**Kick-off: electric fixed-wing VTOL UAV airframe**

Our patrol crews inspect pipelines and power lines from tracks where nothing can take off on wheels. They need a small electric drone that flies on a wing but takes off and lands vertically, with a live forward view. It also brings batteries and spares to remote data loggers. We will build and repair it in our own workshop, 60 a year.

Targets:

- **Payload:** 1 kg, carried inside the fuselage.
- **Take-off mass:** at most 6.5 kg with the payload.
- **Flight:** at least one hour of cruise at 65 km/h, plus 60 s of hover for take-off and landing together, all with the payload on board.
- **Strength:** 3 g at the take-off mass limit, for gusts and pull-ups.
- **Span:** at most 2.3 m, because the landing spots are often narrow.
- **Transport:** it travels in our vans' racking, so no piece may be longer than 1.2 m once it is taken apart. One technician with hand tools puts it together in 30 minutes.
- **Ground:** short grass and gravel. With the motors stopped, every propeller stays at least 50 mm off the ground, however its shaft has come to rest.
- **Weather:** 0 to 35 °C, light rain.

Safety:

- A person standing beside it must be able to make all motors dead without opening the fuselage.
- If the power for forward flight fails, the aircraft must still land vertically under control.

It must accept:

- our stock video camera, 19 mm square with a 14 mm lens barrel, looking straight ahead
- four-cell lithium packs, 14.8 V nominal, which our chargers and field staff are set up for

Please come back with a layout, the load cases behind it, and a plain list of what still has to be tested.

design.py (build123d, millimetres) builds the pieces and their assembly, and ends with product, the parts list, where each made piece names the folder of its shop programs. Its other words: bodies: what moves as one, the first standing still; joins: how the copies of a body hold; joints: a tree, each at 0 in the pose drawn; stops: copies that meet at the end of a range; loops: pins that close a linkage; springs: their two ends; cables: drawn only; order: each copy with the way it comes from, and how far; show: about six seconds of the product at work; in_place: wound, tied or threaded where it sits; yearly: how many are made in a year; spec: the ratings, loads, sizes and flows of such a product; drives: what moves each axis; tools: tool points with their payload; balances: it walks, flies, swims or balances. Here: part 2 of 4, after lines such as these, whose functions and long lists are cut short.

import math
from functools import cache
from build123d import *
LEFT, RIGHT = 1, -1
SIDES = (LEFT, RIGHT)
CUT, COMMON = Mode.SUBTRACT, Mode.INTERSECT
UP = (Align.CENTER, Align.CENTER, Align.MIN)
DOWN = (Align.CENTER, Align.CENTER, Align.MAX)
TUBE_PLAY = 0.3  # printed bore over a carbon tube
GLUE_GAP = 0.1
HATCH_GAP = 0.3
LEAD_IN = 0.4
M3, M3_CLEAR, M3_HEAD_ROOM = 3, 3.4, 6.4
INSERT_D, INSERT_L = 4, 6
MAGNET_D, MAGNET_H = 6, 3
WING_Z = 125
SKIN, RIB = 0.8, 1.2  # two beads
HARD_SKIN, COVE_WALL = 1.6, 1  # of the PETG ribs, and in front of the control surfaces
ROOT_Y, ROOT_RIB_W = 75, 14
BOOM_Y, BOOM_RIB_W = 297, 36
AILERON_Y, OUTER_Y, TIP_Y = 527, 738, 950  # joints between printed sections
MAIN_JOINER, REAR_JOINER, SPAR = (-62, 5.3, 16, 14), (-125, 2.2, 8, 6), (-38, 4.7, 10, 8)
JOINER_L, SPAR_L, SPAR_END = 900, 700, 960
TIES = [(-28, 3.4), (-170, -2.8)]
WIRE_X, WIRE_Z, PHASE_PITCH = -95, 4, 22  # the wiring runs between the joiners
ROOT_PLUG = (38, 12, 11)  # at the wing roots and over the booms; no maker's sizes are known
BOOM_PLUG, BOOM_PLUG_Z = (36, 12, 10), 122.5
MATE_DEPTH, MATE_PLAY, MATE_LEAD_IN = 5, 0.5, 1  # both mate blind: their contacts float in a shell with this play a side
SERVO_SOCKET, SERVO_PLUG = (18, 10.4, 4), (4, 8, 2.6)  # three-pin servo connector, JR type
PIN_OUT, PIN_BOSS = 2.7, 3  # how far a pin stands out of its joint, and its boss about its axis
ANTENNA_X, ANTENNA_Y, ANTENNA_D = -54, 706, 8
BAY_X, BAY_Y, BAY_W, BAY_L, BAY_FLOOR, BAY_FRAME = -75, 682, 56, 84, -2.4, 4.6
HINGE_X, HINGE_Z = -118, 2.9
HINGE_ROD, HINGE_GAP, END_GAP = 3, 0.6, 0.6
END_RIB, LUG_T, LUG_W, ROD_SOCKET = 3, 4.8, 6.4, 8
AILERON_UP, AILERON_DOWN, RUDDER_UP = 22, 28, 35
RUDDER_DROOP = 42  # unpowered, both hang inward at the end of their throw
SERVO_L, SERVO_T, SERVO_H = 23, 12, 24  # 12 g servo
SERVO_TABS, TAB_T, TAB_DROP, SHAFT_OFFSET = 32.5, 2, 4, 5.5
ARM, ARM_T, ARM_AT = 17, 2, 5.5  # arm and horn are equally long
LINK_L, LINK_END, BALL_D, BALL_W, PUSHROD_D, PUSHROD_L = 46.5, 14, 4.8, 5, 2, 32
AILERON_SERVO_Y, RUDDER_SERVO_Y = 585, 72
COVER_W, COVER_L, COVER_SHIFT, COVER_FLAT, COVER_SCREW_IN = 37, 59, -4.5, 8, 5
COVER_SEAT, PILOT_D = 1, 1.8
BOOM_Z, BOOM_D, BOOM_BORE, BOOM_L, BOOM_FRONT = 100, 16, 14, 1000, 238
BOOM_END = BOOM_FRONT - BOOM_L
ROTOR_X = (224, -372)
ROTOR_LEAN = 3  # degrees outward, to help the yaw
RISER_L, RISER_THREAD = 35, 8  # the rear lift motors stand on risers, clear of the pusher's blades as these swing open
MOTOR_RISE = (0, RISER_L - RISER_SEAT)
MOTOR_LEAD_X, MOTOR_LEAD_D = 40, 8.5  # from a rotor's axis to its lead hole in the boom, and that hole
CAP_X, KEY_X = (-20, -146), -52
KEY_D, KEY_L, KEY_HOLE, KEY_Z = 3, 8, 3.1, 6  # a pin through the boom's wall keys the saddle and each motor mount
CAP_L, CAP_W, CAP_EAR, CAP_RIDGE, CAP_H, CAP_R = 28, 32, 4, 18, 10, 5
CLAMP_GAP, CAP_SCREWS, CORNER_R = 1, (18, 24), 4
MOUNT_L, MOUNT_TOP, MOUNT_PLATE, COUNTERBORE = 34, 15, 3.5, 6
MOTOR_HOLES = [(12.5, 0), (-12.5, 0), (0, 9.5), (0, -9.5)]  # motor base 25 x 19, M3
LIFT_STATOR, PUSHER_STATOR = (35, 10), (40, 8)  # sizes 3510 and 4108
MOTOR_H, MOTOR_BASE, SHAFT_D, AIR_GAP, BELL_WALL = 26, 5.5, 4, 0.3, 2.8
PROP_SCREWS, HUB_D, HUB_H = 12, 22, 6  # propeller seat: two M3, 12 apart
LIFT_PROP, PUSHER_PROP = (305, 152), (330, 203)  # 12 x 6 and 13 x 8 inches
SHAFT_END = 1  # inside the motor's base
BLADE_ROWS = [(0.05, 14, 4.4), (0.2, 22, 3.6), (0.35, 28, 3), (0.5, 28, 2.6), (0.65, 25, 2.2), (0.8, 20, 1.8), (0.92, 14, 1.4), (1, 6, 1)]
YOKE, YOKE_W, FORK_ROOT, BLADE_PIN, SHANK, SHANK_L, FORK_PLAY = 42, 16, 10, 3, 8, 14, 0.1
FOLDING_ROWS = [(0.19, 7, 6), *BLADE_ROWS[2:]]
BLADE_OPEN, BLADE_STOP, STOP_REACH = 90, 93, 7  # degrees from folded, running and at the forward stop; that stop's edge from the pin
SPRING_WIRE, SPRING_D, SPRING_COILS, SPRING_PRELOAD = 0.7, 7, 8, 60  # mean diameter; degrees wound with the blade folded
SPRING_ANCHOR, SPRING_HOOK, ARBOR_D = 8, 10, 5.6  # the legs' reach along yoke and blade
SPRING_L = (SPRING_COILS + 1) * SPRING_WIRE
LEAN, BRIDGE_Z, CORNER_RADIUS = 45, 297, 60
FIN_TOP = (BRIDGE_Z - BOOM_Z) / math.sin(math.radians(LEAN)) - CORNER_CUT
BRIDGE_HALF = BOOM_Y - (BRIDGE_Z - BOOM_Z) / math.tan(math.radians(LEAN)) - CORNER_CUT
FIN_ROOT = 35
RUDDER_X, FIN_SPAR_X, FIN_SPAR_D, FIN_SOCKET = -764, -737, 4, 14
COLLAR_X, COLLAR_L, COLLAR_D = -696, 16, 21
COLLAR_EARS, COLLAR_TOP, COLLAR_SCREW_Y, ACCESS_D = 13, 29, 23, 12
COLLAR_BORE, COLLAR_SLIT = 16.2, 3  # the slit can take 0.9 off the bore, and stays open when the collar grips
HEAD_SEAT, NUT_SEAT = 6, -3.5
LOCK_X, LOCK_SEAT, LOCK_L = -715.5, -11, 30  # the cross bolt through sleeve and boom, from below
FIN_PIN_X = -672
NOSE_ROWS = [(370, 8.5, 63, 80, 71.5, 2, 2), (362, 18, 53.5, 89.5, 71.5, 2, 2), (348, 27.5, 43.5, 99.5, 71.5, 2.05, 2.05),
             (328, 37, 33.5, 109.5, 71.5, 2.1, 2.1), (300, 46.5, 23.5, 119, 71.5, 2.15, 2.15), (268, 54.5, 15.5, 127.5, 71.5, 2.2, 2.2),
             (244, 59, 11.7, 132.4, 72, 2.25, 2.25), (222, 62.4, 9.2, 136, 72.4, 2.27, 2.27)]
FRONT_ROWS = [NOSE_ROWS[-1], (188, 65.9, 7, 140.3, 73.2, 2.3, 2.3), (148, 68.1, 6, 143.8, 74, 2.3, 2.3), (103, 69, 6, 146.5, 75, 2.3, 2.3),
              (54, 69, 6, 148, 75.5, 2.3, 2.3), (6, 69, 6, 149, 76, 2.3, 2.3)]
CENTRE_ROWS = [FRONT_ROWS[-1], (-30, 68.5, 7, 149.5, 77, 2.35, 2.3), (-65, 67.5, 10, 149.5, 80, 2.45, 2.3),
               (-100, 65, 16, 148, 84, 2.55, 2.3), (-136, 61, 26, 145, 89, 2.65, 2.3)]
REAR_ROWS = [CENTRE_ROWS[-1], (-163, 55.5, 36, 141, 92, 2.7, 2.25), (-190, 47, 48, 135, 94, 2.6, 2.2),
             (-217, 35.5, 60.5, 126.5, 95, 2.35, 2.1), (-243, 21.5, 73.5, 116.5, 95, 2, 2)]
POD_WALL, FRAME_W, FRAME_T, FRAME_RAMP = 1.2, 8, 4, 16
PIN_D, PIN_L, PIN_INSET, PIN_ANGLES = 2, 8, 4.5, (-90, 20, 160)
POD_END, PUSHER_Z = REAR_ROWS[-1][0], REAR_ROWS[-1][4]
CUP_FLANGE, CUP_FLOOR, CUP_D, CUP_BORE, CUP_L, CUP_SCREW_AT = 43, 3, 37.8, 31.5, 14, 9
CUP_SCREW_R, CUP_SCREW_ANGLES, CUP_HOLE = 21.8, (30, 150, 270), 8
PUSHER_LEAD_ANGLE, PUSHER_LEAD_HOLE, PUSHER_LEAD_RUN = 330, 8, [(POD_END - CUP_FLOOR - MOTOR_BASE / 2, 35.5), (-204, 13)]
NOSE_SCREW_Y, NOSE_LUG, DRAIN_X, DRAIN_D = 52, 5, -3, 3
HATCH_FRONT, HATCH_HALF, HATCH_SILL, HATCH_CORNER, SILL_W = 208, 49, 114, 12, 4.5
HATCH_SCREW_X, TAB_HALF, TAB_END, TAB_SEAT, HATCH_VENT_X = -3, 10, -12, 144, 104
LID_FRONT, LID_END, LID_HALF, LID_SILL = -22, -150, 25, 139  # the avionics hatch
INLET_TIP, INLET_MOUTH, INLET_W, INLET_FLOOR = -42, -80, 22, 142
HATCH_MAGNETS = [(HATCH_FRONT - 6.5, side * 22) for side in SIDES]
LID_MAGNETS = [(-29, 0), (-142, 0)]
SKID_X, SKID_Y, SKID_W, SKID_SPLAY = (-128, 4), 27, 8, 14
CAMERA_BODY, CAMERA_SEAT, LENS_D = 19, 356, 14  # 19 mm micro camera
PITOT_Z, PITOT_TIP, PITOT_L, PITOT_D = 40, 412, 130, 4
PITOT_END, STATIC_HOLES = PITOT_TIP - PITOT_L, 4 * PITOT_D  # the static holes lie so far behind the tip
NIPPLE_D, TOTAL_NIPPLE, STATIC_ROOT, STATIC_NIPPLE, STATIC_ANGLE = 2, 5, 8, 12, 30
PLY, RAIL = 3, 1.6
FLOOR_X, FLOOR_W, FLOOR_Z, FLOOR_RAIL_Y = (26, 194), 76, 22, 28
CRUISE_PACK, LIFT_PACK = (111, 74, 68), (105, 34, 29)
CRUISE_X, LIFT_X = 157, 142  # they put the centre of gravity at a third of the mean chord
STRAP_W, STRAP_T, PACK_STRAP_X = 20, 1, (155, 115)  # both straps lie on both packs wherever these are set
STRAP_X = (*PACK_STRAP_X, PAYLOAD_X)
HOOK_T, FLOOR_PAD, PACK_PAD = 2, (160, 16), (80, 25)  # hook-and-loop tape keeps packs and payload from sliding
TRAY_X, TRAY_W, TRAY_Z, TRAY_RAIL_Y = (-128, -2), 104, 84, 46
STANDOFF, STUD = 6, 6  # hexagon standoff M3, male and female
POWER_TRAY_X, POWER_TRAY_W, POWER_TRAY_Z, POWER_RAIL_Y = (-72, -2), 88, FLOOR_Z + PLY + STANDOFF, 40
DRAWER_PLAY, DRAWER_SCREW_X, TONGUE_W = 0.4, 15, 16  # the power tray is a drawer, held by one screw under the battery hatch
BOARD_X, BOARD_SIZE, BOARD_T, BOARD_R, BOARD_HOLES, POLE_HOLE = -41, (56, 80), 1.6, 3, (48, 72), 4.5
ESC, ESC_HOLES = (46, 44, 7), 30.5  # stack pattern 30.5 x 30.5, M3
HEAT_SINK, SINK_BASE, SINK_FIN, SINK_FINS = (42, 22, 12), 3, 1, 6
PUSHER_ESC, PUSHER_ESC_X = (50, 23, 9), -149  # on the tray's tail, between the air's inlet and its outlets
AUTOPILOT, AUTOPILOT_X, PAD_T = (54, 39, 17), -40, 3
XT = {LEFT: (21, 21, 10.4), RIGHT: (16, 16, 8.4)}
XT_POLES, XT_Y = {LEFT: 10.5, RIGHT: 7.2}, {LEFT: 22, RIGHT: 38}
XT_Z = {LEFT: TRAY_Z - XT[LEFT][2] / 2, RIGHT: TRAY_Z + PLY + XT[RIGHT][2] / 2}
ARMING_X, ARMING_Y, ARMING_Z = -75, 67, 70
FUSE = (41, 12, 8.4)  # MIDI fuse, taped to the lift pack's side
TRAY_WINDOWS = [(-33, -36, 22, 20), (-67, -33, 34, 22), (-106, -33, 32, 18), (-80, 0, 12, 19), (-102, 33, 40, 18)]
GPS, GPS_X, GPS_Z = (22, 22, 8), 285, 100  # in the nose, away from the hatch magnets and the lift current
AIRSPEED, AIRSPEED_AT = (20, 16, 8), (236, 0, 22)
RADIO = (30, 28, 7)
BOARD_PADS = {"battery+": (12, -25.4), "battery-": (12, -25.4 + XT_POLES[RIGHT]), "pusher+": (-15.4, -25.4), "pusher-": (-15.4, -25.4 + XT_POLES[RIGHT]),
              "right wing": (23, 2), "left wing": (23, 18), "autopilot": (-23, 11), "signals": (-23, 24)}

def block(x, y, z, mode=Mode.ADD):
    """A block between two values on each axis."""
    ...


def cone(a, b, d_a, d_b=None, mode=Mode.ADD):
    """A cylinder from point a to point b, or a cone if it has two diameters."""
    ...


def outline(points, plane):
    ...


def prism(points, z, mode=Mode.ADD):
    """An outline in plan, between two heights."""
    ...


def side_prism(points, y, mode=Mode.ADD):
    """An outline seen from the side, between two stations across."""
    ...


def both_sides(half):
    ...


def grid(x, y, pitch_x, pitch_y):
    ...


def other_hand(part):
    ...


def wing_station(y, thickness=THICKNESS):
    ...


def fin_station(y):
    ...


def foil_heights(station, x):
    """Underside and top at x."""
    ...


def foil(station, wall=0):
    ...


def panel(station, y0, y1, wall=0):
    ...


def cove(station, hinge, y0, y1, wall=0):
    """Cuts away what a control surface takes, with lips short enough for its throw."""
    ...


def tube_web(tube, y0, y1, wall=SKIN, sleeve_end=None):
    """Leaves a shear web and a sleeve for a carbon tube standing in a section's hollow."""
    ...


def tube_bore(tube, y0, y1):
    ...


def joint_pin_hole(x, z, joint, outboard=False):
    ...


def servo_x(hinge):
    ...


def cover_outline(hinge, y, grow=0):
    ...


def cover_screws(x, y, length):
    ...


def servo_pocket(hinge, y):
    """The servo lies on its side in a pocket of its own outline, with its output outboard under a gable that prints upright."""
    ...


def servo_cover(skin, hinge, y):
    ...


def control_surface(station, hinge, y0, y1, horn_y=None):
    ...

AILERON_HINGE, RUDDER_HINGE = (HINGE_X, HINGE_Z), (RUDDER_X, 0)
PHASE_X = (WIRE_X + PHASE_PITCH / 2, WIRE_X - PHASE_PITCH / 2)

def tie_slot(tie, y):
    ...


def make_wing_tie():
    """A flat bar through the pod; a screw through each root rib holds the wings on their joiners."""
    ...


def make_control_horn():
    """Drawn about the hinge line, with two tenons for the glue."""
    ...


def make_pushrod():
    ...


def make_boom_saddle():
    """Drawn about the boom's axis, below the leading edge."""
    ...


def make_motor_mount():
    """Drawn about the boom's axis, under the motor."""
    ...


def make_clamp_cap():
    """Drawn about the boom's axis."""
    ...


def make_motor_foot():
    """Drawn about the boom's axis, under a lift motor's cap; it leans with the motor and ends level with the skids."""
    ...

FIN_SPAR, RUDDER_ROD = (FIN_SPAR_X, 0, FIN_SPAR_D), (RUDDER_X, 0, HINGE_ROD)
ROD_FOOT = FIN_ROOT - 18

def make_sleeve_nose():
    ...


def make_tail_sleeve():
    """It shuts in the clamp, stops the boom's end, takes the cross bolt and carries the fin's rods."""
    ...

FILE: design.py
def make_tail_clamp():
    """A slit collar, drawn along z, which takes the play out of the tail; its back is glued in the sleeve, its ears stand free in the fin's stub."""
    with BuildPart() as collar:
        with BuildSketch():
            Circle(COLLAR_D / 2)
            Rectangle(COLLAR_EARS, COLLAR_TOP, align=(Align.CENTER, Align.MIN))
            Circle(COLLAR_BORE / 2, mode=CUT)
            Rectangle(COLLAR_SLIT, COLLAR_TOP, align=(Align.CENTER, Align.MIN), mode=CUT)
        extrude(amount=COLLAR_L / 2, both=True)
        for way in (1, -1):
            cone((0, 0, way * COLLAR_L / 2), (0, 0, way * (COLLAR_L / 2 - 2 * LEAD_IN)), COLLAR_BORE + 4 * LEAD_IN, COLLAR_BORE, CUT)
        cone((-10, COLLAR_SCREW_Y, 0), (10, COLLAR_SCREW_Y, 0), M3_CLEAR, mode=CUT)
        cone((HEAD_SEAT, COLLAR_SCREW_Y, 0), (10, COLLAR_SCREW_Y, 0), M3_HEAD_ROOM, mode=CUT)
        with BuildSketch(Plane.YZ.offset(-COLLAR_EARS / 2)):
            with Locations((COLLAR_SCREW_Y, 0)):
                RegularPolygon(2.85, 6, major_radius=False, rotation=90)
        extrude(amount=COLLAR_EARS / 2 + NUT_SEAT, mode=CUT)
    return collar.part


@cache
def make_fin_right():
    with BuildPart() as hollow:
        add(panel(fin_station, FIN_ROOT + RIB, FIN_TOP + 1, SKIN))
        cove(fin_station, RUDDER_HINGE, FIN_ROOT, FIN_TOP + 2, COVE_WALL)
        tube_web(FIN_SPAR, FIN_ROOT, FIN_TOP + 1)
        prism(cover_outline(RUDDER_HINGE, RUDDER_SERVO_Y, 1.4), (-30, 30), CUT)
        block((servo_x(RUDDER_HINGE) + COVER_W / 2, FIN_SPAR_X), (FIN_ROOT, RUDDER_SERVO_Y), (-30, 30), CUT)
        # A web above the servo backs the skin where a hand holds the fin
        block((servo_x(RUDDER_HINGE) - RIB / 2, servo_x(RUDDER_HINGE) + RIB / 2), (RUDDER_SERVO_Y, FIN_TOP + 2), (-30, 30), CUT)
        block((FIN_PIN_X - PIN_BOSS, FIN_PIN_X + PIN_BOSS), (FIN_ROOT, FIN_ROOT + PIN_OUT + 0.3 + RIB), (-30, 30), CUT)
    with BuildPart() as fin:
        add(panel(fin_station, FIN_ROOT, FIN_TOP))
        cove(fin_station, RUDDER_HINGE, FIN_ROOT - 1, FIN_TOP + 1)
        add(hollow.part, mode=CUT)
        tube_bore(FIN_SPAR, FIN_ROOT, FIN_TOP + 1)
        servo_pocket(RUDDER_HINGE, RUDDER_SERVO_Y)
        joint_pin_hole(FIN_PIN_X, 0, FIN_ROOT, outboard=True)
    return fin.part


@cache
def make_ruddervator_right():
    return control_surface(fin_station, RUDDER_HINGE, FIN_ROOT + END_GAP, FIN_TOP - END_GAP, RUDDER_SERVO_Y + ARM_AT)


@cache
def make_fin_servo_cover_right():
    return servo_cover(panel(fin_station, FIN_ROOT, FIN_TOP), RUDDER_HINGE, RUDDER_SERVO_Y)


def make_fin_left():
    return other_hand(make_fin_right())


def make_ruddervator_left():
    return other_hand(make_ruddervator_right())


def make_fin_servo_cover_left():
    return other_hand(make_fin_servo_cover_right())


def bridge_station(y):
    return (y, *fin_station(FIN_TOP)[1:])


def make_tail_corner():
    """The fin's top section, swung over to the bridge; y = 0 is the face on the fin."""
    axis = Axis((0, 0, -CORNER_RADIUS), (-1, 0, 0))
    far_face = Pos(0, 0, -CORNER_RADIUS) * Rot(-LEAN, 0, 0) * Pos(0, 0, CORNER_RADIUS)
    with BuildPart() as hollow:
        revolve(Face(foil(bridge_station(0), SKIN)), axis, LEAN)
        block((FIN_SPAR_X + 5, RUDDER_X - 5), (-10, 80), (-80, 20), CUT)
    with BuildPart() as corner:
        revolve(Face(foil(bridge_station(0))), axis, LEAN)
        add(hollow.part, mode=CUT)
        for x, z, d in (FIN_SPAR, RUDDER_ROD):
            for face, way in ((Location(), 1), (far_face, -1)):
                cone((face * Pos(x, 0, z)).position, (face * Pos(x, way * (FIN_SOCKET + 0.3), z)).position, d + 2 * GLUE_GAP, mode=CUT)
    return corner.part


def make_tail_bridge():
    with BuildPart() as hollow:
        add(panel(bridge_station, RIB - BRIDGE_HALF, BRIDGE_HALF + 1, SKIN))
        for tube in (FIN_SPAR, RUDDER_ROD):
            tube_web(tube, -BRIDGE_HALF, BRIDGE_HALF + 1)
    with BuildPart() as bridge:
        add(panel(bridge_station, -BRIDGE_HALF, BRIDGE_HALF))
        add(hollow.part, mode=CUT)
        for tube in (FIN_SPAR, RUDDER_ROD):
            tube_bore(tube, -BRIDGE_HALF, BRIDGE_HALF + 1)
    return bridge.part


# ---------------------------------------------------------------- pod


def pod_row(rows, x):
    a, b = next(((a, b) for a, b in zip(rows, rows[1:]) if x >= b[0]), rows[-2:])
    return tuple(p + (q - p) * (x - a[0]) / (b[0] - a[0]) for p, q in zip(a, b))


def shrunk(row, side, belly=None, back=None):
    return (row[0], row[1] - side, row[2] + (belly or side), row[3] - (back or side), *row[4:])


def pod_point(row, angle):
    """On the superellipse of that row, at an angle above its waist."""
    x, half, belly, back, waist, above, below = row
    c, s = math.cos(math.radians(angle)), math.sin(math.radians(angle))
    high, power = (back - waist, above) if s > 0 else (waist - belly, below)
    reach = (abs(c) ** power + abs(s) ** power) ** (-1 / power)
    return Vector(x, half * c * reach, waist + high * s * reach)


def pod_half_width(x, z):
    """Above the waist and behind the leading edge."""
    _, half, _, back, waist, power, _ = pod_row(CENTRE_ROWS + REAR_ROWS[1:], x)
    return half * (1 - ((z - waist) / (back - waist)) ** power) ** (1 / power)


def pod_section(row):
    halves, step = [], math.pi / 8
    for side in SIDES:
        points = [pod_point(row, 90 - side * 22.5 * k) for k in range(9)]
        ways = [Vector(0, way * side * row[1] * step, 0) for way in (1, -1)]
        halves.append(Edge.make_spline(points, ways, parameters=list(range(9)), scale=False))
    return Wire(halves)


def pod_body(rows, wall=0):
    """The pod between the first and the last row, or the room inside that wall."""
    sections = []
    for k, row in enumerate(rows):
        a, b = rows[max(k - 1, 0)], rows[min(k + 1, len(rows) - 1)]
        sections.append(pod_section(shrunk(row, *(wall * math.hypot(1, (b[i] - a[i]) / (b[0] - a[0])) for i in (1, 2, 3)))))
    return Solid.make_loft(sections)


def frame_funnel(rows, x, way, ramp):
    """The sections that leave a glue frame at the joint x; a ramp lets it print at the top."""
    throat = shrunk(pod_row(rows, x + way * FRAME_T / 2), FRAME_W)
    wide = shrunk(pod_row(rows, x + way * (FRAME_T + ramp)), -3)
    return [(x - way, *throat[1:]), (x + way * FRAME_T, *throat[1:]), wide]


def pod_room(rows, *funnel):
    """Begins a section's hollow: the inside of its wall, narrowed at its ends."""
    add(pod_body(rows, POD_WALL))
    add(Solid.make_loft([pod_section(row) for row in funnel], ruled=True), mode=COMMON)


def round_row(x, radius, z):
    return (x, radius, z - radius, z + radius, z, 2, 2)


def pin_places(row):
    return [pod_point(shrunk(row, PIN_INSET), angle) for angle in PIN_ANGLES]


def pin_holes(*joints):
    for row in joints:
        for p in pin_places(row):
            cone(p + (PIN_L / 2 + 0.3, 0, 0), p - (PIN_L / 2 + 0.3, 0, 0), PIN_D + 2 * GLUE_GAP, mode=CUT)


def hatch_outline(grow=0):
    half = HATCH_HALF + grow
    return both_sides([(HATCH_FRONT + grow, half - HATCH_CORNER), (HATCH_FRONT + grow - HATCH_CORNER, half), (FRONT_ROWS[-1][0] - 1, half)])


def tab_outline(grow=0):
    half = TAB_HALF + grow
    return both_sides([(FRONT_ROWS[-1][0] + 8, half), (TAB_END - grow + 6, half), (TAB_END - grow, half - 6)])


def lid_outline(grow=0):
    half = LID_HALF + grow
    return both_sides([(LID_FRONT + grow, half - 12), (LID_FRONT + grow - 12, half), (LID_END - grow + 19, half), (LID_END - grow, half - 19)])


def magnet_pockets(places, z, way):
    for x, y in places:
        cone((x, y, z - way * 0.5), (x, y, z + way * MAGNET_H), MAGNET_D + 2 * GLUE_GAP, mode=CUT)


def pod_tie_slot(tie):
    tie_slot((tie[0], tie[1] + WING_Z), (-ROOT_Y, ROOT_Y))


NOSE_SCREWS = [Vector(NOSE_ROWS[-1][0], side * NOSE_SCREW_Y, NOSE_ROWS[-1][4]) for side in SIDES]


def nose_lugs(depth):
    """Leaves the lugs of the nose's two screws in a section's hollow."""
    for side, p in zip(SIDES, NOSE_SCREWS):
        block((p.X - math.copysign(2, depth), p.X + depth), (p.Y - side * NOSE_LUG, side * 80), (p.Z - NOSE_LUG, p.Z + NOSE_LUG), CUT)


def about_pusher(x, radius, angle):
    return Vector(x, radius, 0).rotate(Axis.X, angle) + (0, 0, PUSHER_Z)


def make_nose():
    """It comes off with two screws, with its camera and sensors."""
    rows, joint, z = NOSE_ROWS, NOSE_ROWS[-1][0], NOSE_ROWS[0][4]
    half, neck = CAMERA_BODY / 2 + GLUE_GAP, CAMERA_SEAT - CAMERA_BODY + 3
    with BuildPart() as hollow:
        pod_room(rows, *frame_funnel(rows, joint, 1, 0.5), round_row(joint + 20, 75, z), round_row(neck - 57, 75, z), round_row(neck + 13, 8.5, z))
        side_prism([(PITOT_END - 22, 10), (PITOT_END + 12, PITOT_Z + 4), (CAMERA_SEAT, PITOT_Z + 4), (CAMERA_SEAT, 10)], (-4, 4), CUT)
        block((joint, joint + 28), (-10, 10), (0, AIRSPEED_AT[2]), CUT)
        block((joint - 2, GPS_X + GPS[0] / 2), (-70, 70), (GPS_Z - RAIL, GPS_Z), CUT)
        nose_lugs(INSERT_L + 3)
    with BuildPart() as camera_room:
        cone((CAMERA_SEAT, 0, z), (CAMERA_SEAT + 8, 0, z), 3 * half, LENS_D - 1)
        block((CAMERA_SEAT, rows[0][0]), (-half, half), (z - half, z + half), COMMON)
        block((neck - 3, CAMERA_SEAT), (-half, half), (z - half, z + half))
    with BuildPart() as nose:
        add(pod_body(rows))
        add(hollow.part, mode=CUT)
        add(camera_room.part, mode=CUT)
        cone((CAMERA_SEAT - 1, 0, z), (rows[0][0] + 1, 0, z), LENS_D + 2 * GLUE_GAP, mode=CUT)
        cone((PITOT_END, 0, PITOT_Z), (PITOT_TIP, 0, PITOT_Z), PITOT_D + TUBE_PLAY, mode=CUT)
        for p in NOSE_SCREWS:
            cone(p - (1, 0, 0), p + (INSERT_L + 1.5, 0, 0), INSERT_D, mode=CUT)
        pin_holes(rows[-1])
    return nose.part


def make_pod_front():
    """The battery bay."""
    rows, front, rear = FRONT_ROWS, FRONT_ROWS[0][0], FRONT_ROWS[-1][0]
    with BuildPart() as hollow:
        pod_room(rows, *frame_funnel(rows, front, -1, 0.5), *frame_funnel(rows, rear, 1, FRAME_RAMP)[::-1])
        block((front + 1, rear - 2), (-HATCH_HALF - 1.6, HATCH_HALF + 1.6), (HATCH_SILL - RAIL, 160), CUT)
        block((front + 1, HATCH_FRONT - 11), (-30, 30), (HATCH_SILL - MAGNET_H - RIB, 160), CUT)
        nose_lugs(-FRAME_T)
        for side in SIDES:
            block((front + 1, rear - 2), (side * (FLOOR_RAIL_Y - 1.2), side * (FLOOR_RAIL_Y + 1.2)), (0, FLOOR_Z), CUT)
    with BuildPart() as section:
        add(pod_body(rows))
        add(hollow.part, mode=CUT)
        prism(hatch_outline(), (HATCH_SILL, 160), CUT)
        block((HATCH_FRONT - 12, rear - 1), (SILL_W - HATCH_HALF, HATCH_HALF - SILL_W), (HATCH_SILL - 12, HATCH_SILL + 1), CUT)
        for x in STRAP_X:  # the straps pass under the floor
            half = STRAP_W / 2 + 1
            side_prism([(x + half, FLOOR_Z + 1), (x + half, FLOOR_Z - 2), (x - half, FLOOR_Z - 2), (x - half - 3, FLOOR_Z + 1)], (-FLOOR_RAIL_Y - 2, FLOOR_RAIL_Y + 2), CUT)
        magnet_pockets(HATCH_MAGNETS, HATCH_SILL, -1)
        for p in NOSE_SCREWS:
            cone(p + (1, 0, 0), p - (FRAME_T + 1, 0, 0), M3_CLEAR, mode=CUT)
        pin_holes(rows[0], rows[-1])
    return section.part


def make_pod_centre():
    """It hangs on the joiners and holds the trays and the arming sockets."""
    rows, front, rear = CENTRE_ROWS, CENTRE_ROWS[0][0], CENTRE_ROWS[-1][0]
    with BuildPart() as hollow:
        pod_room(rows, *frame_funnel(rows, front, -1, 0.5), *frame_funnel(rows, rear, 1, FRAME_RAMP)[::-1])
        block((front + 1, rear - 1), (-LID_HALF - 1.6, LID_HALF + 1.6), (LID_SILL - RAIL, 160), CUT)
        block((front + 1, LID_FRONT - 12), (-8, 8), (LID_SILL - MAGNET_H - RIB, 160), CUT)
        for side in SIDES:
            block((front + 1, rear - 1), (side * TRAY_RAIL_Y, side * 80), (TRAY_Z - RAIL, TRAY_Z), CUT)
            block((front + 1, POWER_TRAY_X[0]), (side * POWER_RAIL_Y, side * 80), (POWER_TRAY_Z - RAIL, POWER_TRAY_Z + PLY + DRAWER_PLAY + RAIL), CUT)
            half, high = XT[side][1] / 2 + 2, XT[side][2] / 2 + 2
            boss = [(ARMING_X + half + 16, side * 72), (ARMING_X + half, side * 56), (ARMING_X - half, side * 56), (ARMING_X - half, side * 72)]
            prism(boss, (ARMING_Z - high, ARMING_Z + high), CUT)
    with BuildPart() as section:
        add(pod_body(rows))
        add(hollow.part, mode=CUT)
        prism(lid_outline(), (LID_SILL, 160), CUT)
        block((LID_FRONT - 13, rear - 1), (SILL_W - LID_HALF, LID_HALF - SILL_W), (LID_SILL - 10, LID_SILL + 1), CUT)
        prism(tab_outline(), (TAB_SEAT, 160), CUT)
        cone((HATCH_SCREW_X, 0, TAB_SEAT + 1), (HATCH_SCREW_X, 0, TAB_SEAT - INSERT_L - 1), INSERT_D, mode=CUT)
        magnet_pockets(LID_MAGNETS[:1], LID_SILL, -1)
        for x, z, d, _ in (MAIN_JOINER, REAR_JOINER):
            cone((x, -ROOT_Y, WING_Z + z), (x, ROOT_Y, WING_Z + z), d + TUBE_PLAY, mode=CUT)
        pod_tie_slot(TIES[0])
        block((MAIN_JOINER[0] - 5, MAIN_JOINER[0] + 5), (-LID_HALF, LID_HALF), (WING_Z, LID_SILL + 1), CUT)
        # The wiring's window and the top of the joiner's hole are cut square to the wall, so that no edge is feathered
        window = [(WIRE_X + u, WING_Z + WIRE_Z + v) for u, v in both_sides([(16, 12), (-11, 12), (-20, 1)])]
        for side in SIDES:
            extrude(outline(window, Plane.XZ.offset(-side * 52)), 10, dir=(0, side, 1), both=True, mode=CUT)
            cone((MAIN_JOINER[0], side * 40.5, 131), (MAIN_JOINER[0], side * 50.5, 141), 10, mode=CUT)
            half, high = (size / 2 + GLUE_GAP for size in XT[side][1:])
            block((ARMING_X - half, ARMING_X + half), (side * 50, side * 80), (ARMING_Z - high, ARMING_Z + high), CUT)
        cone((DRAIN_X, 0, 0), (DRAIN_X, 0, FLOOR_Z), DRAIN_D, mode=CUT)  # for rain from the inlet
        groove = POWER_TRAY_W / 2 + DRAWER_PLAY
        block((front + 1, POWER_TRAY_X[0] - 1), (-groove, groove), (POWER_TRAY_Z, POWER_TRAY_Z + PLY + DRAWER_PLAY), CUT)
        pin_holes(rows[0], rows[-1])
    return section.part


CUP_SCREW_X = POD_END - CUP_FLOOR + CUP_SCREW_AT


def make_pod_rear():
    """The tail cone, with the socket of the pusher mount and the outlets of the cooling air."""
    rows, front = REAR_ROWS, REAR_ROWS[0][0]
    socket, radius = POD_END + CUP_L - CUP_FLOOR + 1, CUP_D / 2 + GLUE_GAP
    with BuildPart() as hollow:
        pod_room(rows, *frame_funnel(rows, front, -1, 0.5), round_row(front - 15, 75, PUSHER_Z), round_row(socket + 62, 75, PUSHER_Z), round_row(socket, radius - 2, PUSHER_Z))
        block((front + 1, LID_END - 2), (-LID_HALF, LID_HALF), (LID_SILL - MAGNET_H - RIB, 160), CUT)
    with BuildPart() as section:
        add(pod_body(rows))
        add(hollow.part, mode=CUT)
        cone((POD_END - 1, 0, PUSHER_Z), (socket + 1, 0, PUSHER_Z), 2 * radius, mode=CUT)
        for angle in CUP_SCREW_ANGLES:
            centre, way = Vector(CUP_SCREW_X, 0, PUSHER_Z), Vector(0, 1, 0).rotate(Axis.X, angle)
            cone(centre, centre + way * 40, M3_CLEAR, mode=CUT)
            cone(centre + way * CUP_SCREW_R, centre + way * 40, M3_HEAD_ROOM, mode=CUT)
        cone(*(about_pusher(x, r, PUSHER_LEAD_ANGLE) for x, r in PUSHER_LEAD_RUN), PUSHER_LEAD_HOLE, mode=CUT)
        prism(lid_outline(), (LID_SILL, 160), CUT)
        magnet_pockets(LID_MAGNETS[1:], LID_SILL, -1)
        pod_tie_slot(TIES[1])
        with BuildSketch(Plane.XY):  # air outlets
            with Locations((-175, 0)), GridLocations(0, 11, 1, 4):
                SlotOverall(40, 6)
        extrude(amount=PUSHER_Z - 20, mode=CUT)
        pin_holes(rows[0])
    return section.part


def make_battery_hatch():
    joint, half = FRONT_ROWS[-1][0], HATCH_HALF - HATCH_GAP - 2
    with BuildPart() as hollow:
        add(pod_body(FRONT_ROWS, POD_WALL))
        block((HATCH_FRONT - 12, joint - 1), (-half, half), (HATCH_SILL - 1, 160), COMMON)
        side_prism([(joint - 2, TAB_SEAT), (joint + 4, TAB_SEAT), (joint + 12, 152), (joint - 2, 152)], (-TAB_HALF + HATCH_GAP, TAB_HALF - HATCH_GAP), CUT)
    with BuildPart() as tab:
        add(pod_body(CENTRE_ROWS))
        prism(tab_outline(-HATCH_GAP), (TAB_SEAT, 160), COMMON)
    with BuildPart() as hatch:
        add(pod_body(FRONT_ROWS))
        prism(hatch_outline(-HATCH_GAP), (HATCH_SILL, 160), COMMON)
        add(hollow.part, mode=CUT)
        add(tab.part)
        for side in SIDES:
            block((joint - 1, joint + HATCH_GAP), (side * (TAB_HALF - HATCH_GAP), side * 60), (HATCH_SILL - 1, 160), CUT)
        cone((HATCH_SCREW_X, 0, TAB_SEAT - 1), (HATCH_SCREW_X, 0, 160), M3_CLEAR, mode=CUT)
        cone((HATCH_SCREW_X, 0, TAB_SEAT + 2.5), (HATCH_SCREW_X, 0, 160), 7, mode=CUT)
        cone((HATCH_VENT_X, 0, 140), (HATCH_VENT_X, 0, 160), 4, mode=CUT)
        magnet_pockets(HATCH_MAGNETS, HATCH_SILL, 1)
    return hatch.part


def make_avionics_hatch():
    """Its flush inlet cools the speed controllers."""
    back = pod_row(CENTRE_ROWS, INLET_MOUTH)[3]
    with BuildPart() as inlet:
        prism(both_sides([(INLET_TIP + 4, 2.5), (INLET_TIP - 12, 4), (INLET_TIP - 24, 8.5), (INLET_MOUTH, INLET_W / 2), (INLET_MOUTH - 16, INLET_W / 2)]), (LID_SILL - 1, 160))
        side_prism([(INLET_TIP, back + 0.6), (INLET_MOUTH, INLET_FLOOR), (INLET_MOUTH - 4, LID_SILL - 0.5), (INLET_MOUTH - 15, LID_SILL - 0.5),
                    (INLET_MOUTH - 6, back - 2), (INLET_MOUTH, back - 2), (INLET_MOUTH, 158), (INLET_TIP, 158)], (-20, 20), COMMON)
        block((INLET_MOUTH, INLET_MOUTH - 20), (-RIB / 2, RIB / 2), (LID_SILL - 1, 160), CUT)  # a vane under the lip
    with BuildPart() as hatch:
        add(pod_body(CENTRE_ROWS))
        add(pod_body(REAR_ROWS))
        prism(lid_outline(-HATCH_GAP), (LID_SILL, 160), COMMON)
        add(inlet.part, mode=CUT)
        magnet_pockets(LID_MAGNETS, LID_SILL, 1)
    return hatch.part


def skid_place(side):
    """A skid stands square to the belly, on the inner edge of its sole."""
    return Pos(0, side * SKID_Y, SKID_W / 2 * math.sin(math.radians(SKID_SPLAY))) * Rot(side * SKID_SPLAY, 0, 0)


def make_belly_skid():
    rear, front = SKID_X
    belly = skid_place(LEFT).inverse() * pod_body(CENTRE_ROWS, -GLUE_GAP / 2)
    sections = [section(belly, Plane.XZ.offset(way * SKID_W / 2), mode=Mode.PRIVATE) for way in (-1, 0, 1)]
    with BuildPart() as skid:
        side_prism([(front, 36), (front, 4), (front - 4, 1.5), (front - 12, 0), (rear + 12, 0), (rear + 5, 4), (rear, 14), (rear + 8, 36)], (-SKID_W / 2, SKID_W / 2))
        for cut in sections:
            extrude(cut, 2 * SKID_W, both=True, mode=CUT)
    return skid.part


# ---------------------------------------------------------------- trays and boards

ESC_SCREWS, BOARD_SCREWS = grid(WIRE_X, 0, ESC_HOLES, ESC_HOLES), grid(BOARD_X, 0, *BOARD_HOLES)


def tongue(edge):
    """From that edge of a tray to the drawer's screw."""
    with Locations(((DRAWER_SCREW_X + edge) / 2, 0)):
        Rectangle(abs(edge - DRAWER_SCREW_X), TONGUE_W)
    with Locations((DRAWER_SCREW_X, 0)):
        Circle(TONGUE_W / 2)
        Circle(M3_CLEAR / 2, mode=CUT)


def make_battery_floor():
    rear, front = FLOOR_X
    with BuildPart() as floor:
        with BuildSketch():
            with Locations(((rear + front) / 2, 0)):
                RectangleRounded(front - rear, FLOOR_W, CORNER_R)
                with GridLocations(40, 24, 4, 2):
                    SlotOverall(32, 14, mode=CUT)
            tongue(rear)
            with Locations([(x, side * FLOOR_W / 2) for x in STRAP_X for side in SIDES]):
                Rectangle(STRAP_W + 2, FLOOR_W - CRUISE_PACK[1], mode=CUT)
        extrude(amount=PLY)
    return floor.part


def make_avionics_tray():
    rear, front = TRAY_X
    with BuildPart() as tray:
        with BuildSketch():
            with Locations(((rear + front) / 2, 0)):
                RectangleRounded(front - rear, TRAY_W, 8)
            with Locations((PUSHER_ESC_X, 0)):
                RectangleRounded(PUSHER_ESC[0] + 8, PUSHER_ESC[1] + 4, CORNER_R)
            with Locations(ESC_SCREWS):
                Circle(M3_CLEAR / 2, mode=CUT)
            for x, y, length, width in TRAY_WINDOWS:
                with Locations((x, y)):
                    RectangleRounded(length, width, CORNER_R, mode=CUT)
        extrude(amount=PLY)
    return tray.part

def make_power_tray():
    rear, front = POWER_TRAY_X
    with BuildPart() as tray:
        with BuildSketch():
            with Locations(((rear + front) / 2, 0)):
                RectangleRounded(front - rear, POWER_TRAY_W, CORNER_R)
            with Locations(BOARD_SCREWS):
                Circle(M3_CLEAR / 2, mode=CUT)
            with Locations((BOARD_X, 0)):
                RectangleRounded(38, 60, 8, mode=CUT)
            tongue(front)
        extrude(amount=PLY)
    return tray.part


def make_autopilot_pad():
    with BuildPart() as pad:
        with BuildSketch():
            RectangleRounded(AUTOPILOT[0] - 4, AUTOPILOT[1] - 4, CORNER_R)
        extrude(amount=PAD_T)
    return pad.part


def make_power_board():
    with BuildPart() as board:
        with BuildSketch():
            RectangleRounded(*BOARD_SIZE, BOARD_R)
            with GridLocations(*BOARD_HOLES, 2, 2):
                Circle(1.6, mode=CUT)
            with Locations([place for name, place in BOARD_PADS.items() if name[-1] in "+-"]):
                Circle(POLE_HOLE / 2, mode=CUT)
        extrude(amount=BOARD_T)
    return board.part


# ---------------------------------------------------------------- bought parts


def round_bar(d, bore, length):
    """A rod, pin or tube along z."""
    with BuildPart() as tube:
        with BuildSketch():
            Circle(d / 2)
            if bore:
                Circle(bore / 2, mode=CUT)
        extrude(amount=length)
    return tube.part


MOTOR_LEAD_HOLES = (ROTOR_X[0] - MOTOR_LEAD_X, ROTOR_X[1] + MOTOR_LEAD_X)


def make_boom():
    """Roll-wrapped tube."""
    with BuildPart() as boom:
        cone((BOOM_END, 0, 0), (BOOM_FRONT, 0, 0), BOOM_D)
        cone((BOOM_END, 0, 0), (BOOM_FRONT, 0, 0), BOOM_BORE, mode=CUT)
        for x, d in [(x, 7) for x in PHASE_X] + [(x, MOTOR_LEAD_D) for x in MOTOR_LEAD_HOLES] + [(WIRE_X, 4)] + [(x, KEY_HOLE) for x in (KEY_X, *ROTOR_X)]:
            cone((x, 0, 0), (x, 0, BOOM_D), d, mode=CUT)
        for side in SIDES:
            cone(*(Vector(LOCK_X, way * BOOM_D, 0).rotate(Axis.X, side * LEAN) for way in (1, -1)), M3 + 0.2, mode=CUT)
    return boom.part


def make_boom_cap():
    with BuildPart() as cap:
        Cylinder(BOOM_D / 2 - 0.1, 3, align=UP)
        fillet(cap.edges().sort_by(Axis.Z)[-1], 2.5)
        Cylinder((BOOM_BORE - GLUE_GAP) / 2, 6, align=DOWN)
    return cap.part


def make_stator(size):
    """An outrunner's base, bearing tube and twelve wound teeth."""
    d, h = size
    core = MOTOR_BASE + 3.5
    with BuildPart() as stator:
        Cylinder(d / 2 + 1, MOTOR_BASE, align=UP)
        Cylinder(6.5, core + h, align=UP)
        with BuildSketch(Plane.XY.offset(core)):
            Circle(d / 2)
            Circle(d / 2 - 1.2, mode=CUT)
            with PolarLocations(d / 2, 12, 15):
                Rectangle(4, 1.6, mode=CUT)
            with PolarLocations(6, 12):
                Rectangle(d / 2 - 6.6, 2.4, align=(Align.MIN, Align.CENTER))
        extrude(amount=h)
        with BuildSketch(Plane.XY.offset(core - 1.5)):
            with PolarLocations(10, 12):
                Rectangle(d / 2 - 11.8, 4.6, align=(Align.MIN, Align.CENTER))
        extrude(amount=h + 3)
        Cylinder(SHAFT_D / 2 + 0.03, MOTOR_H, align=UP, mode=CUT)
        with Locations((0, 0, 6)):  # the room between the two 4 x 9 x 4 bearings
            Cylinder(4.5, core + h - 10, align=UP, mode=CUT)
        Cylinder(4, 2, align=UP, mode=CUT)
        with Locations(MOTOR_HOLES):
            Cylinder(M3 / 2, MOTOR_BASE, align=UP, mode=CUT)
    return stator.part


def make_bell(size):
    """An outrunner's bell with fourteen magnets, its shaft and the propeller seat."""
    d, h = size
    inner, outer, roof, core = d / 2 + AIR_GAP, d / 2 + AIR_GAP + BELL_WALL, MOTOR_H - 5, MOTOR_BASE + 3.5
    with BuildPart() as bell:
        with BuildSketch(Plane.XZ):
            Polygon((0, SHAFT_END), (3.5, SHAFT_END), (3.5, 1.9), (SHAFT_D / 2, 1.9), (SHAFT_D / 2, core + h + 0.1), (3, core + h + 0.1), (3, roof), (outer - 1.2, roof),
                    (outer - 1.2, MOTOR_BASE + 1), (outer, MOTOR_BASE + 1), (outer, roof + 0.5), (outer - 2, roof + 2), (HUB_D / 2, roof + 3),
                    (HUB_D / 2 - 1, MOTOR_H), (SHAFT_D / 2, MOTOR_H), (SHAFT_D / 2, MOTOR_H + 4), (0, MOTOR_H + 4), align=None)
        revolve(axis=Axis.Z)
        with BuildSketch(Plane.XY.offset(core)):
            with PolarLocations(inner, 14):
                Rectangle(BELL_WALL - 0.8, 6, align=(Align.MIN, Align.CENTER))
        extrude(amount=h)
        with Locations((0, 0, roof - 0.2)):
            with PolarLocations(d / 2 - 2.5, 8):
                Cylinder(3, 6, align=UP, mode=CUT)
            with GridLocations(0, PROP_SCREWS, 1, 2):
                Cylinder(M3 / 2, 6, align=UP, mode=CUT)
    return bell.part


def blade(size, hand, rows, centre):
    """A blade along x from the shaft at that centre; hand is 1 if it turns counter-clockwise about z."""
    radius, pitch = size[0] / 2, size[1]
    sections = []
    for share, width, thick in rows:
        twist = min(math.degrees(math.atan(pitch / (2 * math.pi * share * radius))), 110 * share - 5)
        plane = Plane(Vector(centre) + (share * radius, 0, 0), x_dir=Vector(0, 1, 0).rotate(Axis.X, hand * twist), z_dir=(1, 0, 0))
        edge, back = plane.x_dir * width / 2, plane.y_dir * thick / 2
        sections.append(Wire([Edge.make_three_point_arc(*(plane.origin + p * side for p in (edge, back, -edge))) for side in SIDES]))
    return Solid.make_loft(sections)


def seat_holes():
    Hole(SHAFT_D / 2 + 0.03)
    with GridLocations(0, PROP_SCREWS, 1, 2):
        Hole(1.6)


def make_propeller(size, hand):
    """Two fixed blades along x."""
    with BuildPart() as propeller:
        Cylinder(HUB_D / 2, HUB_H, align=UP)
        with PolarLocations(0, 2):
            add(blade(size, hand, BLADE_ROWS, (0, 0, HUB_H / 2)))
        seat_holes()
    return propeller.part


def make_pusher_yoke():
    """Two forks along x, with z aft. A fork's back stops its blade when folded, its ledge when open; an arbor beside it carries the spring."""
    pin, half, slot = Vector(YOKE / 2, 0, HUB_H), YOKE_W / 2, SHANK / 2 + FORK_PLAY
    past, end = math.radians(BLADE_STOP - BLADE_OPEN), pin.X + STOP_REACH
    ledge = pin.Z - (SHANK / 2 + STOP_REACH * math.sin(past)) / math.cos(past)
    across = lambda y, point=pin: point + (0, y, 0)
    anchor, collar = pin + (-SPRING_ANCHOR, 0, SPRING_D / 2), half + SPRING_L + SPRING_WIRE
    with BuildPart() as fork:
        side_prism([(0, 0), (end, 0), (end, HUB_H + 2), (end - 4, 2 * HUB_H), (FORK_ROOT, 2 * HUB_H), (FORK_ROOT, HUB_H), (0, HUB_H)], (-half, half))
        block((pin.X - SHANK / 2, end + 1), (-slot, slot), (ledge, 3 * HUB_H), CUT)
        cone(across(-slot), across(slot), SHANK + 0.6, mode=CUT)
        cone(across(-half), across(half), BLADE_PIN)
        cone(across(half), across(collar), ARBOR_D)
        cone(across(collar), across(collar + 0.8), SPRING_D + SPRING_WIRE)
        cone(across(half, anchor), across(slot, anchor), SPRING_WIRE + 0.04, mode=CUT)
    with BuildPart() as yoke:
        Cylinder(HUB_D / 2, HUB_H, align=UP)
        with PolarLocations(0, 2):
            add(fork.part)
        seat_holes()
    return yoke.part


def make_pusher_blade():
    """Drawn about its pin, open along x."""
    with BuildPart() as folding:
        block((0, SHANK_L), (-SHANK / 2, SHANK / 2), (-SHANK / 2, SHANK / 2))
        Cylinder(SHANK / 2, SHANK, rotation=(90, 0, 0))
        add(blade(PUSHER_PROP, 1, FOLDING_ROWS, (-YOKE / 2, 0, 0)))
        Cylinder(BLADE_PIN / 2 + 0.03, SHANK, rotation=(90, 0, 0), mode=CUT)
    return folding.part


# From the blade's pin, folded: the tip of the leg in the yoke's hole, and of the leg hooked over the blade's shank
SPRING_TIPS = (Vector(-SPRING_ANCHOR, SHANK / 2 + 1, SPRING_D / 2), Vector((SHANK + SPRING_WIRE) / 2, -SHANK / 4, SPRING_HOOK))


def make_blade_spring():
    anchor, hook = SPRING_TIPS
    inner = YOKE_W / 2 + SPRING_WIRE
    outer = inner + SPRING_L - SPRING_WIRE
    leaves = math.atan2(hook.Z, hook.X) + math.acos(SPRING_D / 2 / math.hypot(hook.X, hook.Z))
    roots = (Vector(0, outer, SPRING_D / 2), Vector(SPRING_D / 2 * math.cos(leaves), inner, SPRING_D / 2 * math.sin(leaves)))
    with BuildPart() as spring:
        with BuildSketch(Plane.XZ.offset(0.4 - inner)):
            Circle(SPRING_D / 2 + 0.4)
            Circle(SPRING_D / 2 - 0.4, mode=CUT)
        extrude(amount=outer - inner + 0.8, dir=(0, 1, 0))
        for root, tip in zip(roots, SPRING_TIPS):
            with BuildLine() as leg:
                FilletPolyline(root, (tip.X, root.Y, tip.Z), tip, radius=SPRING_WIRE)
            with BuildSketch(Plane(root, z_dir=leg.line % 0)):
                Circle(SPRING_WIRE / 2)
            sweep(path=leg.line)
    return spring.part


def make_servo_case():
    """Drawn about its output, which points along z."""
    with BuildPart() as case:
        with Locations((SHAFT_OFFSET, 0, 0)):
            Box(SERVO_L, SERVO_T, SERVO_H, align=DOWN)
            with Locations((0, 0, -TAB_DROP)):
                Box(SERVO_TABS, SERVO_T, TAB_T, align=DOWN)
        Cylinder(SERVO_T / 2 - 0.3, 4, align=UP)
        with Locations((6, 0, 0)):
            Cylinder(2.8, 4, align=UP)
        with Locations((0, 0, -2)):
            Cylinder(2.43, 7, align=UP, mode=CUT)
    return case.part


def make_servo_output():
    with BuildPart() as output:
        with BuildSketch(Plane.XY.offset(ARM_AT)):
            Circle(3.5)
            SlotCenterPoint((ARM / 2, 0), (ARM, 0), 4.8)
            with Locations((ARM, 0)):
                Circle(1.05, mode=CUT)
        extrude(amount=ARM_T)
        with Locations((0, 0, -1.9)):
            Cylinder(2.4, ARM_AT + ARM_T + 3.2, align=UP)
    return output.part


def make_link_ball():
    with BuildPart() as ball:
        Sphere(BALL_D / 2)
        Cylinder(1.7, BALL_W)
        Hole(1.03)
    return ball.part


def make_link_socket():
    with BuildPart() as socket:
        Cylinder(3.7, 3)
        cone((3, 0, 0), (LINK_END, 0, 0), 4)
        Sphere(BALL_D / 2 + 0.04, mode=CUT)
        cone((5.5, 0, 0), (LINK_END, 0, 0), PUSHROD_D, mode=CUT)
    return socket.part


def housing(size, edge=2):
    """A boxed electronic unit or battery, standing on z = 0."""
    with BuildPart() as unit:
        with BuildSketch():
            RectangleRounded(*size[:2], edge)
        extrude(amount=size[2])
    return unit.part


def make_autopilot():
    with BuildPart() as unit:
        add(housing(AUTOPILOT, 4))
        with Locations((0, 0, AUTOPILOT[2])), GridLocations(13, 20, 4, 2):  # keyed sockets
            Box(4.5, 11, 1, align=DOWN, mode=CUT)
    return unit.part


def make_lift_controller():
    with BuildPart() as unit:
        with BuildSketch():
            RectangleRounded(*ESC[:2], 3)
            with GridLocations(ESC_HOLES, ESC_HOLES, 2, 2):
                Circle(1.6, mode=CUT)
        extrude(amount=BOARD_T)
        Box(ESC[0] - 4, 22, ESC[2], align=UP)
        Box(24, ESC[1], ESC[2], align=UP)
    return unit.part


def make_heat_sink():
    """Its base roofs the lift controller under the air inlet."""
    length, width, height = HEAT_SINK
    with BuildPart() as sink:
        Box(length, width, SINK_BASE, align=UP)
        with GridLocations(0, (width - SINK_FIN) / (SINK_FINS - 1), 1, SINK_FINS):
            Box(length, SINK_FIN, height, align=UP)
    return sink.part


def make_cruise_battery():
    """Twenty-four upright 18650 cells in shrink sleeve."""
    with BuildPart() as pack:
        add(housing(CRUISE_PACK, 9))
    return pack.part


def make_strap(*half):
    """A hook-and-loop strap across y and z, from the floor's underside round these corners."""
    corners = [(CRUISE_PACK[1] / 2, 0), *half]
    with BuildPart() as strap:
        with BuildSketch(Plane.YZ):
            inside = Polygon(*corners, *[(-y, z) for y, z in reversed(corners)], align=None)
            offset(amount=STRAP_T, kind=Kind.INTERSECTION)
            add(inside, mode=CUT)
        extrude(amount=STRAP_W / 2, both=True)
    return strap.part


def keyed(width, height):
    with BuildSketch(Plane.YZ) as section:
        Rectangle(width, height)
        chamfer(section.vertices().group_by(Axis.Y)[-1], 1.5)
    return section.sketch


def inside_shell(size, play=0):
    return [across - 2 - 2 * play for across in size[1:]]


def make_socket(size, depth, mouth):
    """A connector's shell; it opens toward +x at x = 0."""
    with BuildPart() as shell:
        Box(*size, align=(Align.MAX, Align.CENTER, Align.CENTER))
        extrude(keyed(*mouth), -depth, mode=CUT)
    return shell.part


def make_plug(size, depth, nose, lead_in=0.3):
    with BuildPart() as shell:
        Box(*size, align=(Align.MIN, Align.CENTER, Align.CENTER))
        extrude(keyed(*nose), 0.3 - depth)
        chamfer(shell.edges().group_by(Axis.X)[0], lead_in)
    return shell.part


TOTAL_PORT, STATIC_WAY = Vector(PITOT_END - TOTAL_NIPPLE, 0, PITOT_Z), Vector(-1, 0, 0).rotate(Axis.Y, STATIC_ANGLE)
STATIC_PORT = Vector(PITOT_END + STATIC_ROOT, 0, PITOT_Z) + STATIC_WAY * STATIC_NIPPLE


def make_pitot_tube():
    """Two tubes in one another: the inner leads the total pressure, the outer that of the four static holes."""
    at = lambda x: Vector(x, 0, PITOT_Z)
    ring, root = at(PITOT_TIP - STATIC_HOLES), at(PITOT_END + STATIC_ROOT)
    with BuildPart() as probe:
        cone(at(PITOT_END), at(PITOT_TIP), PITOT_D)
        fillet(probe.edges().sort_by(Axis.X)[-1], 1.2)
        cone(root, STATIC_PORT, NIPPLE_D)
        cone(at(PITOT_END + 1), ring + (2, 0, 0), PITOT_D - 1, mode=CUT)
        cone(root, STATIC_PORT, NIPPLE_D - 0.8, mode=CUT)
        for way in (Vector(0, PITOT_D, 0), Vector(0, 0, PITOT_D)):
            cone(ring - way, ring + way, 0.8, mode=CUT)
        cone(TOTAL_PORT, ring + (4, 0, 0), NIPPLE_D + 0.1)
        cone(TOTAL_PORT, at(PITOT_TIP), NIPPLE_D - 0.7, mode=CUT)
    return probe.part


def make_camera():
    with BuildPart() as camera:
        Box(CAMERA_BODY, CAMERA_BODY, CAMERA_BODY - 3, align=DOWN)
        Cylinder(LENS_D / 2, NOSE_ROWS[0][0] - CAMERA_SEAT, align=UP)
        chamfer(camera.edges().sort_by(Axis.Z)[-1], 1)
    return camera.part


def make_antenna():
    with BuildPart() as antenna:
        Cylinder(ANTENNA_D / 2, 9, align=DOWN)
        Cylinder(5.5, 1.5, align=UP)
        chamfer(antenna.edges().sort_by(Axis.Z)[-1], 0.8)
    return antenna.part


def make_screw(d, length, head_d, head_h, button=False):
    with BuildPart() as screw:
        Cylinder(head_d / 2, head_h, align=UP)
        chamfer(screw.edges().sort_by(Axis.Z)[-1], head_h * (0.7 if button else 0.1))
        Cylinder(d / 2, length, align=DOWN)
        with BuildSketch(Plane.XY.offset(head_h)):
            RegularPolygon(d * (0.33 if button else 0.4), 6, major_radius=False)
        extrude(amount=-head_h * 0.55, mode=CUT)
    return screw.part


def make_nut(d, flats, height):
    with BuildPart() as nut:
        with BuildSketch():
            RegularPolygon(flats / 2, 6, major_radius=False)
            Circle(d / 2, mode=CUT)
        extrude(amount=height)
    return nut.part


def make_standoff(length=STANDOFF, tapped_to=1):
    with BuildPart() as standoff:
        with BuildSketch():
            RegularPolygon(2.75, 6, major_radius=False)
        extrude(amount=length)
        Cylinder(M3 / 2, STUD, align=DOWN)
        cone((0, 0, tapped_to), (0, 0, length), M3, mode=CUT)
    return standoff.part


def make_insert():
    with BuildPart() as insert:
        Cylinder(INSERT_D / 2, INSERT_L, align=DOWN)
        Hole(M3 / 2)
    return insert.part


# ---------------------------------------------------------------- places

WING = Pos(0, 0, WING_Z)
ALONG_X, ALONG_Y, FLIP = Rot(0, 90, 0), Rot(-90, 0, 0), Rot(180, 0, 0)
BOOM = {side: Pos(0, side * BOOM_Y, BOOM_Z) for side in SIDES}
FIN = {side: BOOM[side] * Rot(-side * LEAN, 0, 0) for side in SIDES}  # the left fin runs along its -y
FIN_UP = {LEFT: FIN[LEFT] * FLIP, RIGHT: FIN[RIGHT]}  # for pieces that both fins share
CORNER = {LEFT: Pos(0, BRIDGE_HALF, BRIDGE_Z), RIGHT: FIN[RIGHT] * Pos(0, FIN_TOP, 0)}
COLLAR = {side: FIN[side] * Pos(COLLAR_X, 0, 0) * Location(Plane((0, 0, 0), x_dir=(0, 0, 1), z_dir=(side, 0, 0))) for side in SIDES}
# Front left, rear left, front right, rear right; 1 turns counter-clockwise from above
ROTORS = [(f"{end} {name} rotor", BOOM[side] * Pos(x, 0, 0) * Rot(-side * ROTOR_LEAN, 0, 0), -side * way)
          for name, side in (("left", LEFT), ("right", RIGHT)) for end, x, way in zip(("front", "rear"), ROTOR_X, (1, -1))]
MOTOR_SEATS = [(place * Pos(0, 0, MOUNT_TOP + rise), hand) for (_, place, hand), rise in zip(ROTORS, 2 * MOTOR_RISE)]
CUP = Location(Plane((POD_END - CUP_FLOOR, 0, PUSHER_Z), x_dir=(0, 1, 0), z_dir=(1, 0, 0)))
PUSHER = CUP * FLIP
BLADE_PINS = [PUSHER * Rot(0, 0, turn) * Pos(YOKE / 2, 0, MOTOR_H + HUB_H) for turn in (0, 180)]
# Name, frame on the hinge line at the servo, which way is outboard, droop, least and most angle from neutral
SURFACES = [(f"{name} aileron", WING * Pos(HINGE_X, side * AILERON_SERVO_Y, HINGE_Z), side, 0, (-AILERON_DOWN, AILERON_UP))
            for name, side in (("left", LEFT), ("right", RIGHT))]
SURFACES += [(f"{name} ruddervator", FIN[side] * Pos(RUDDER_X, -side * RUDDER_SERVO_Y, 0), -side, RUDDER_DROOP, (-RUDDER_DROOP, RUDDER_UP))
             for name, side in (("left", LEFT), ("right", RIGHT))]
BALL_AT = ARM_AT + ARM_T + BALL_W / 2
FLOOR_TOP = FLOOR_Z + PLY
PACK_Z = FLOOR_TOP + HOOK_T
TRAY_TOP, BOARD_Z = TRAY_Z + PLY, POWER_TRAY_Z + PLY + STANDOFF
ESC_Z, RADIO_TOP = TRAY_TOP + STANDOFF, WING_Z + BAY_FLOOR + RADIO[2]
# On the underside of their trays
STANDOFFS = [*[(x, y, TRAY_Z) for x, y in ESC_SCREWS], *[(x, y, POWER_TRAY_Z) for x, y in BOARD_SCREWS], (DRAWER_SCREW_X, 0, FLOOR_Z)]
ROOT_PLUG_AT = {side: WING * Pos(WIRE_X, side * ROOT_Y, WIRE_Z) * Rot(0, 0, side * 90) for side in SIDES}
BOOM_PLUG_AT = {side: Pos(WIRE_X, side * BOOM_Y, BOOM_PLUG_Z) * Rot(0, 0, 90) * ALONG_X for side in SIDES}
BATTERY_PLUG_AT = {side: Pos(TRAY_X[1], side * XT_Y[side], XT_Z[side]) for side in SIDES}
ARMING_AT = {side: Pos(ARMING_X, side * ARMING_Y, ARMING_Z) * Rot(0, 0, side * 90) for side in SIDES}
CRUISE_TOP = PACK_Z + CRUISE_PACK[2]
LIFT_Z = CRUISE_TOP + HOOK_T
FUSE_AT = (LIFT_X, (LIFT_PACK[1] + FUSE[1]) / 2, LIFT_Z)
# The ailerons' servos plug in on top of the radios, the tail's servos in the booms' ends
SERVO_PLUG_AT = [Pos(BAY_X - 8, side * (BAY_Y + 4), RADIO_TOP + SERVO_SOCKET[2] / 2) * Rot(0, 0, side * 90) for side in SIDES]
SERVO_PLUG_AT += [BOOM[side] * Pos(BOOM_END + 12, 0, SERVO_SOCKET[2] / 2 - math.sqrt(BOOM_BORE**2 - SERVO_SOCKET[1] ** 2) / 2) * Rot(0, 0, 180) for side in SIDES]
ANTENNA_Z = foil_heights(wing_station(ANTENNA_Y - 5.5), ANTENNA_X - 3)[1] + 0.05


def on_surface(surface, x, out, z=0):
    """A place beside a servo whose z axis points outboard."""
    _, frame, hand, _, _ = surface
    return frame * Pos(x, hand * out, z) * Rot(-90 * hand, 0, 0)


def on_link(surface, x, out):
    """A place on the line of the pushrod, x ahead of the horn's hole."""
    droop = math.radians(surface[3])
    return on_surface(surface, x + ARM * math.sin(droop), out, -ARM * math.cos(droop))


def drooped(side):
    return FIN[side] * Pos(RUDDER_X, 0, 0) * Rot(0, -RUDDER_DROOP, 0) * Pos(-RUDDER_X, 0, 0)


def cover_screw_places(surface):
    _, frame, hand, _, _ = surface
    return [frame * Pos(x, hand * y, -SERVO_T / 2 - COVER_SEAT) * FLIP for x, y in cover_screws(LINK_L + SHAFT_OFFSET, COVER_SHIFT, COVER_L)]


def cap_screw_places(cap):
    return [cap * Pos(x, y, -CLAMP_GAP / 2 - CAP_EAR) * FLIP for x, y in grid(0, 0, *CAP_SCREWS)]


def prop_screw_places(motor):
    return [motor * Pos(0, side * PROP_SCREWS / 2, MOTOR_H + HUB_H) for side in SIDES]


if __name__ == "__main__":
    wing_tie, horn, pushrod, saddle, mount, cap = make_wing_tie(), make_control_horn(), make_pushrod(), make_boom_saddle(), make_motor_mount(), make_clamp_cap()
    sleeve, sleeve_nose, tail_clamp, corner, boom = make_tail_sleeve(), make_sleeve_nose(), make_tail_clamp(), make_tail_corner(), make_boom()
    foot, lift_stator, lift_bell = make_motor_foot(), make_stator(LIFT_STATOR), make_bell(LIFT_STATOR)
    pusher_blade, blade_spring, riser = make_pusher_blade(), make_blade_spring(), make_standoff(RISER_L, RISER_L - RISER_THREAD)
    lift_props = {hand: make_propeller(LIFT_PROP, hand) for hand in (1, -1)}
    servo_case, servo_output, link_ball, link_socket = make_servo_case(), make_servo_output(), make_link_ball(), make_link_socket()
    m3 = {length: make_screw(M3, length, 5.5, 3) for length in (8, 10, 12, 30)}
    button = {length: make_screw(M3, length, 5.7, 1.65, True) for length in (6, 8, 10, 12, LOCK_L)}
    link_screw, cover_screw = make_screw(2, 10, 3.8, 2), make_screw(2.2, 6.5, 4.2, 1.8, True)
    m3_nut, m2_nut, jam_nut, insert, standoff = make_nut(M3, 5.5, 2.4), make_nut(2, 4, 2.2), make_nut(2, 4, 1.6), make_insert(), make_standoff()
    pin, key_pin, magnet = round_bar(PIN_D, 0, PIN_L), round_bar(KEY_D, 0, KEY_L), round_bar(MAGNET_D, 0, MAGNET_H)
    spar, aileron_rod = round_bar(*SPAR[2:], SPAR_L), round_bar(HINGE_ROD, 0, TIP_Y + ROD_SOCKET - AILERON_Y)
    fin_spar, rudder_rod = (round_bar(d, 0, FIN_TOP + FIN_SOCKET - ROD_FOOT) for d in (FIN_SPAR_D, HINGE_ROD))
    root_size, boom_size = ((size[1], size[0], size[2]) for size in (ROOT_PLUG, BOOM_PLUG))
    root_socket = make_socket(root_size, MATE_DEPTH, inside_shell(root_size))
    root_plug, boom_plug = (make_plug(size, MATE_DEPTH, inside_shell(root_size, MATE_PLAY), MATE_LEAD_IN) for size in (root_size, boom_size))
    servo_socket, servo_plug = make_socket(SERVO_SOCKET, 10, [size + 0.1 for size in SERVO_PLUG[1:]]), make_plug(SERVO_PLUG, 10, SERVO_PLUG[1:])
    xt_socket = {side: make_socket(XT[side], 8, inside_shell(XT[side])) for side in SIDES}
    xt_plug = {side: make_plug((10, *XT[side][1:]), 8, inside_shell(XT[side], 0.05)) for side in SIDES}
    strap = make_strap((CRUISE_PACK[1] / 2, CRUISE_TOP - FLOOR_Z), (LIFT_PACK[1] / 2, LIFT_Z + LIFT_PACK[2] - FLOOR_Z))
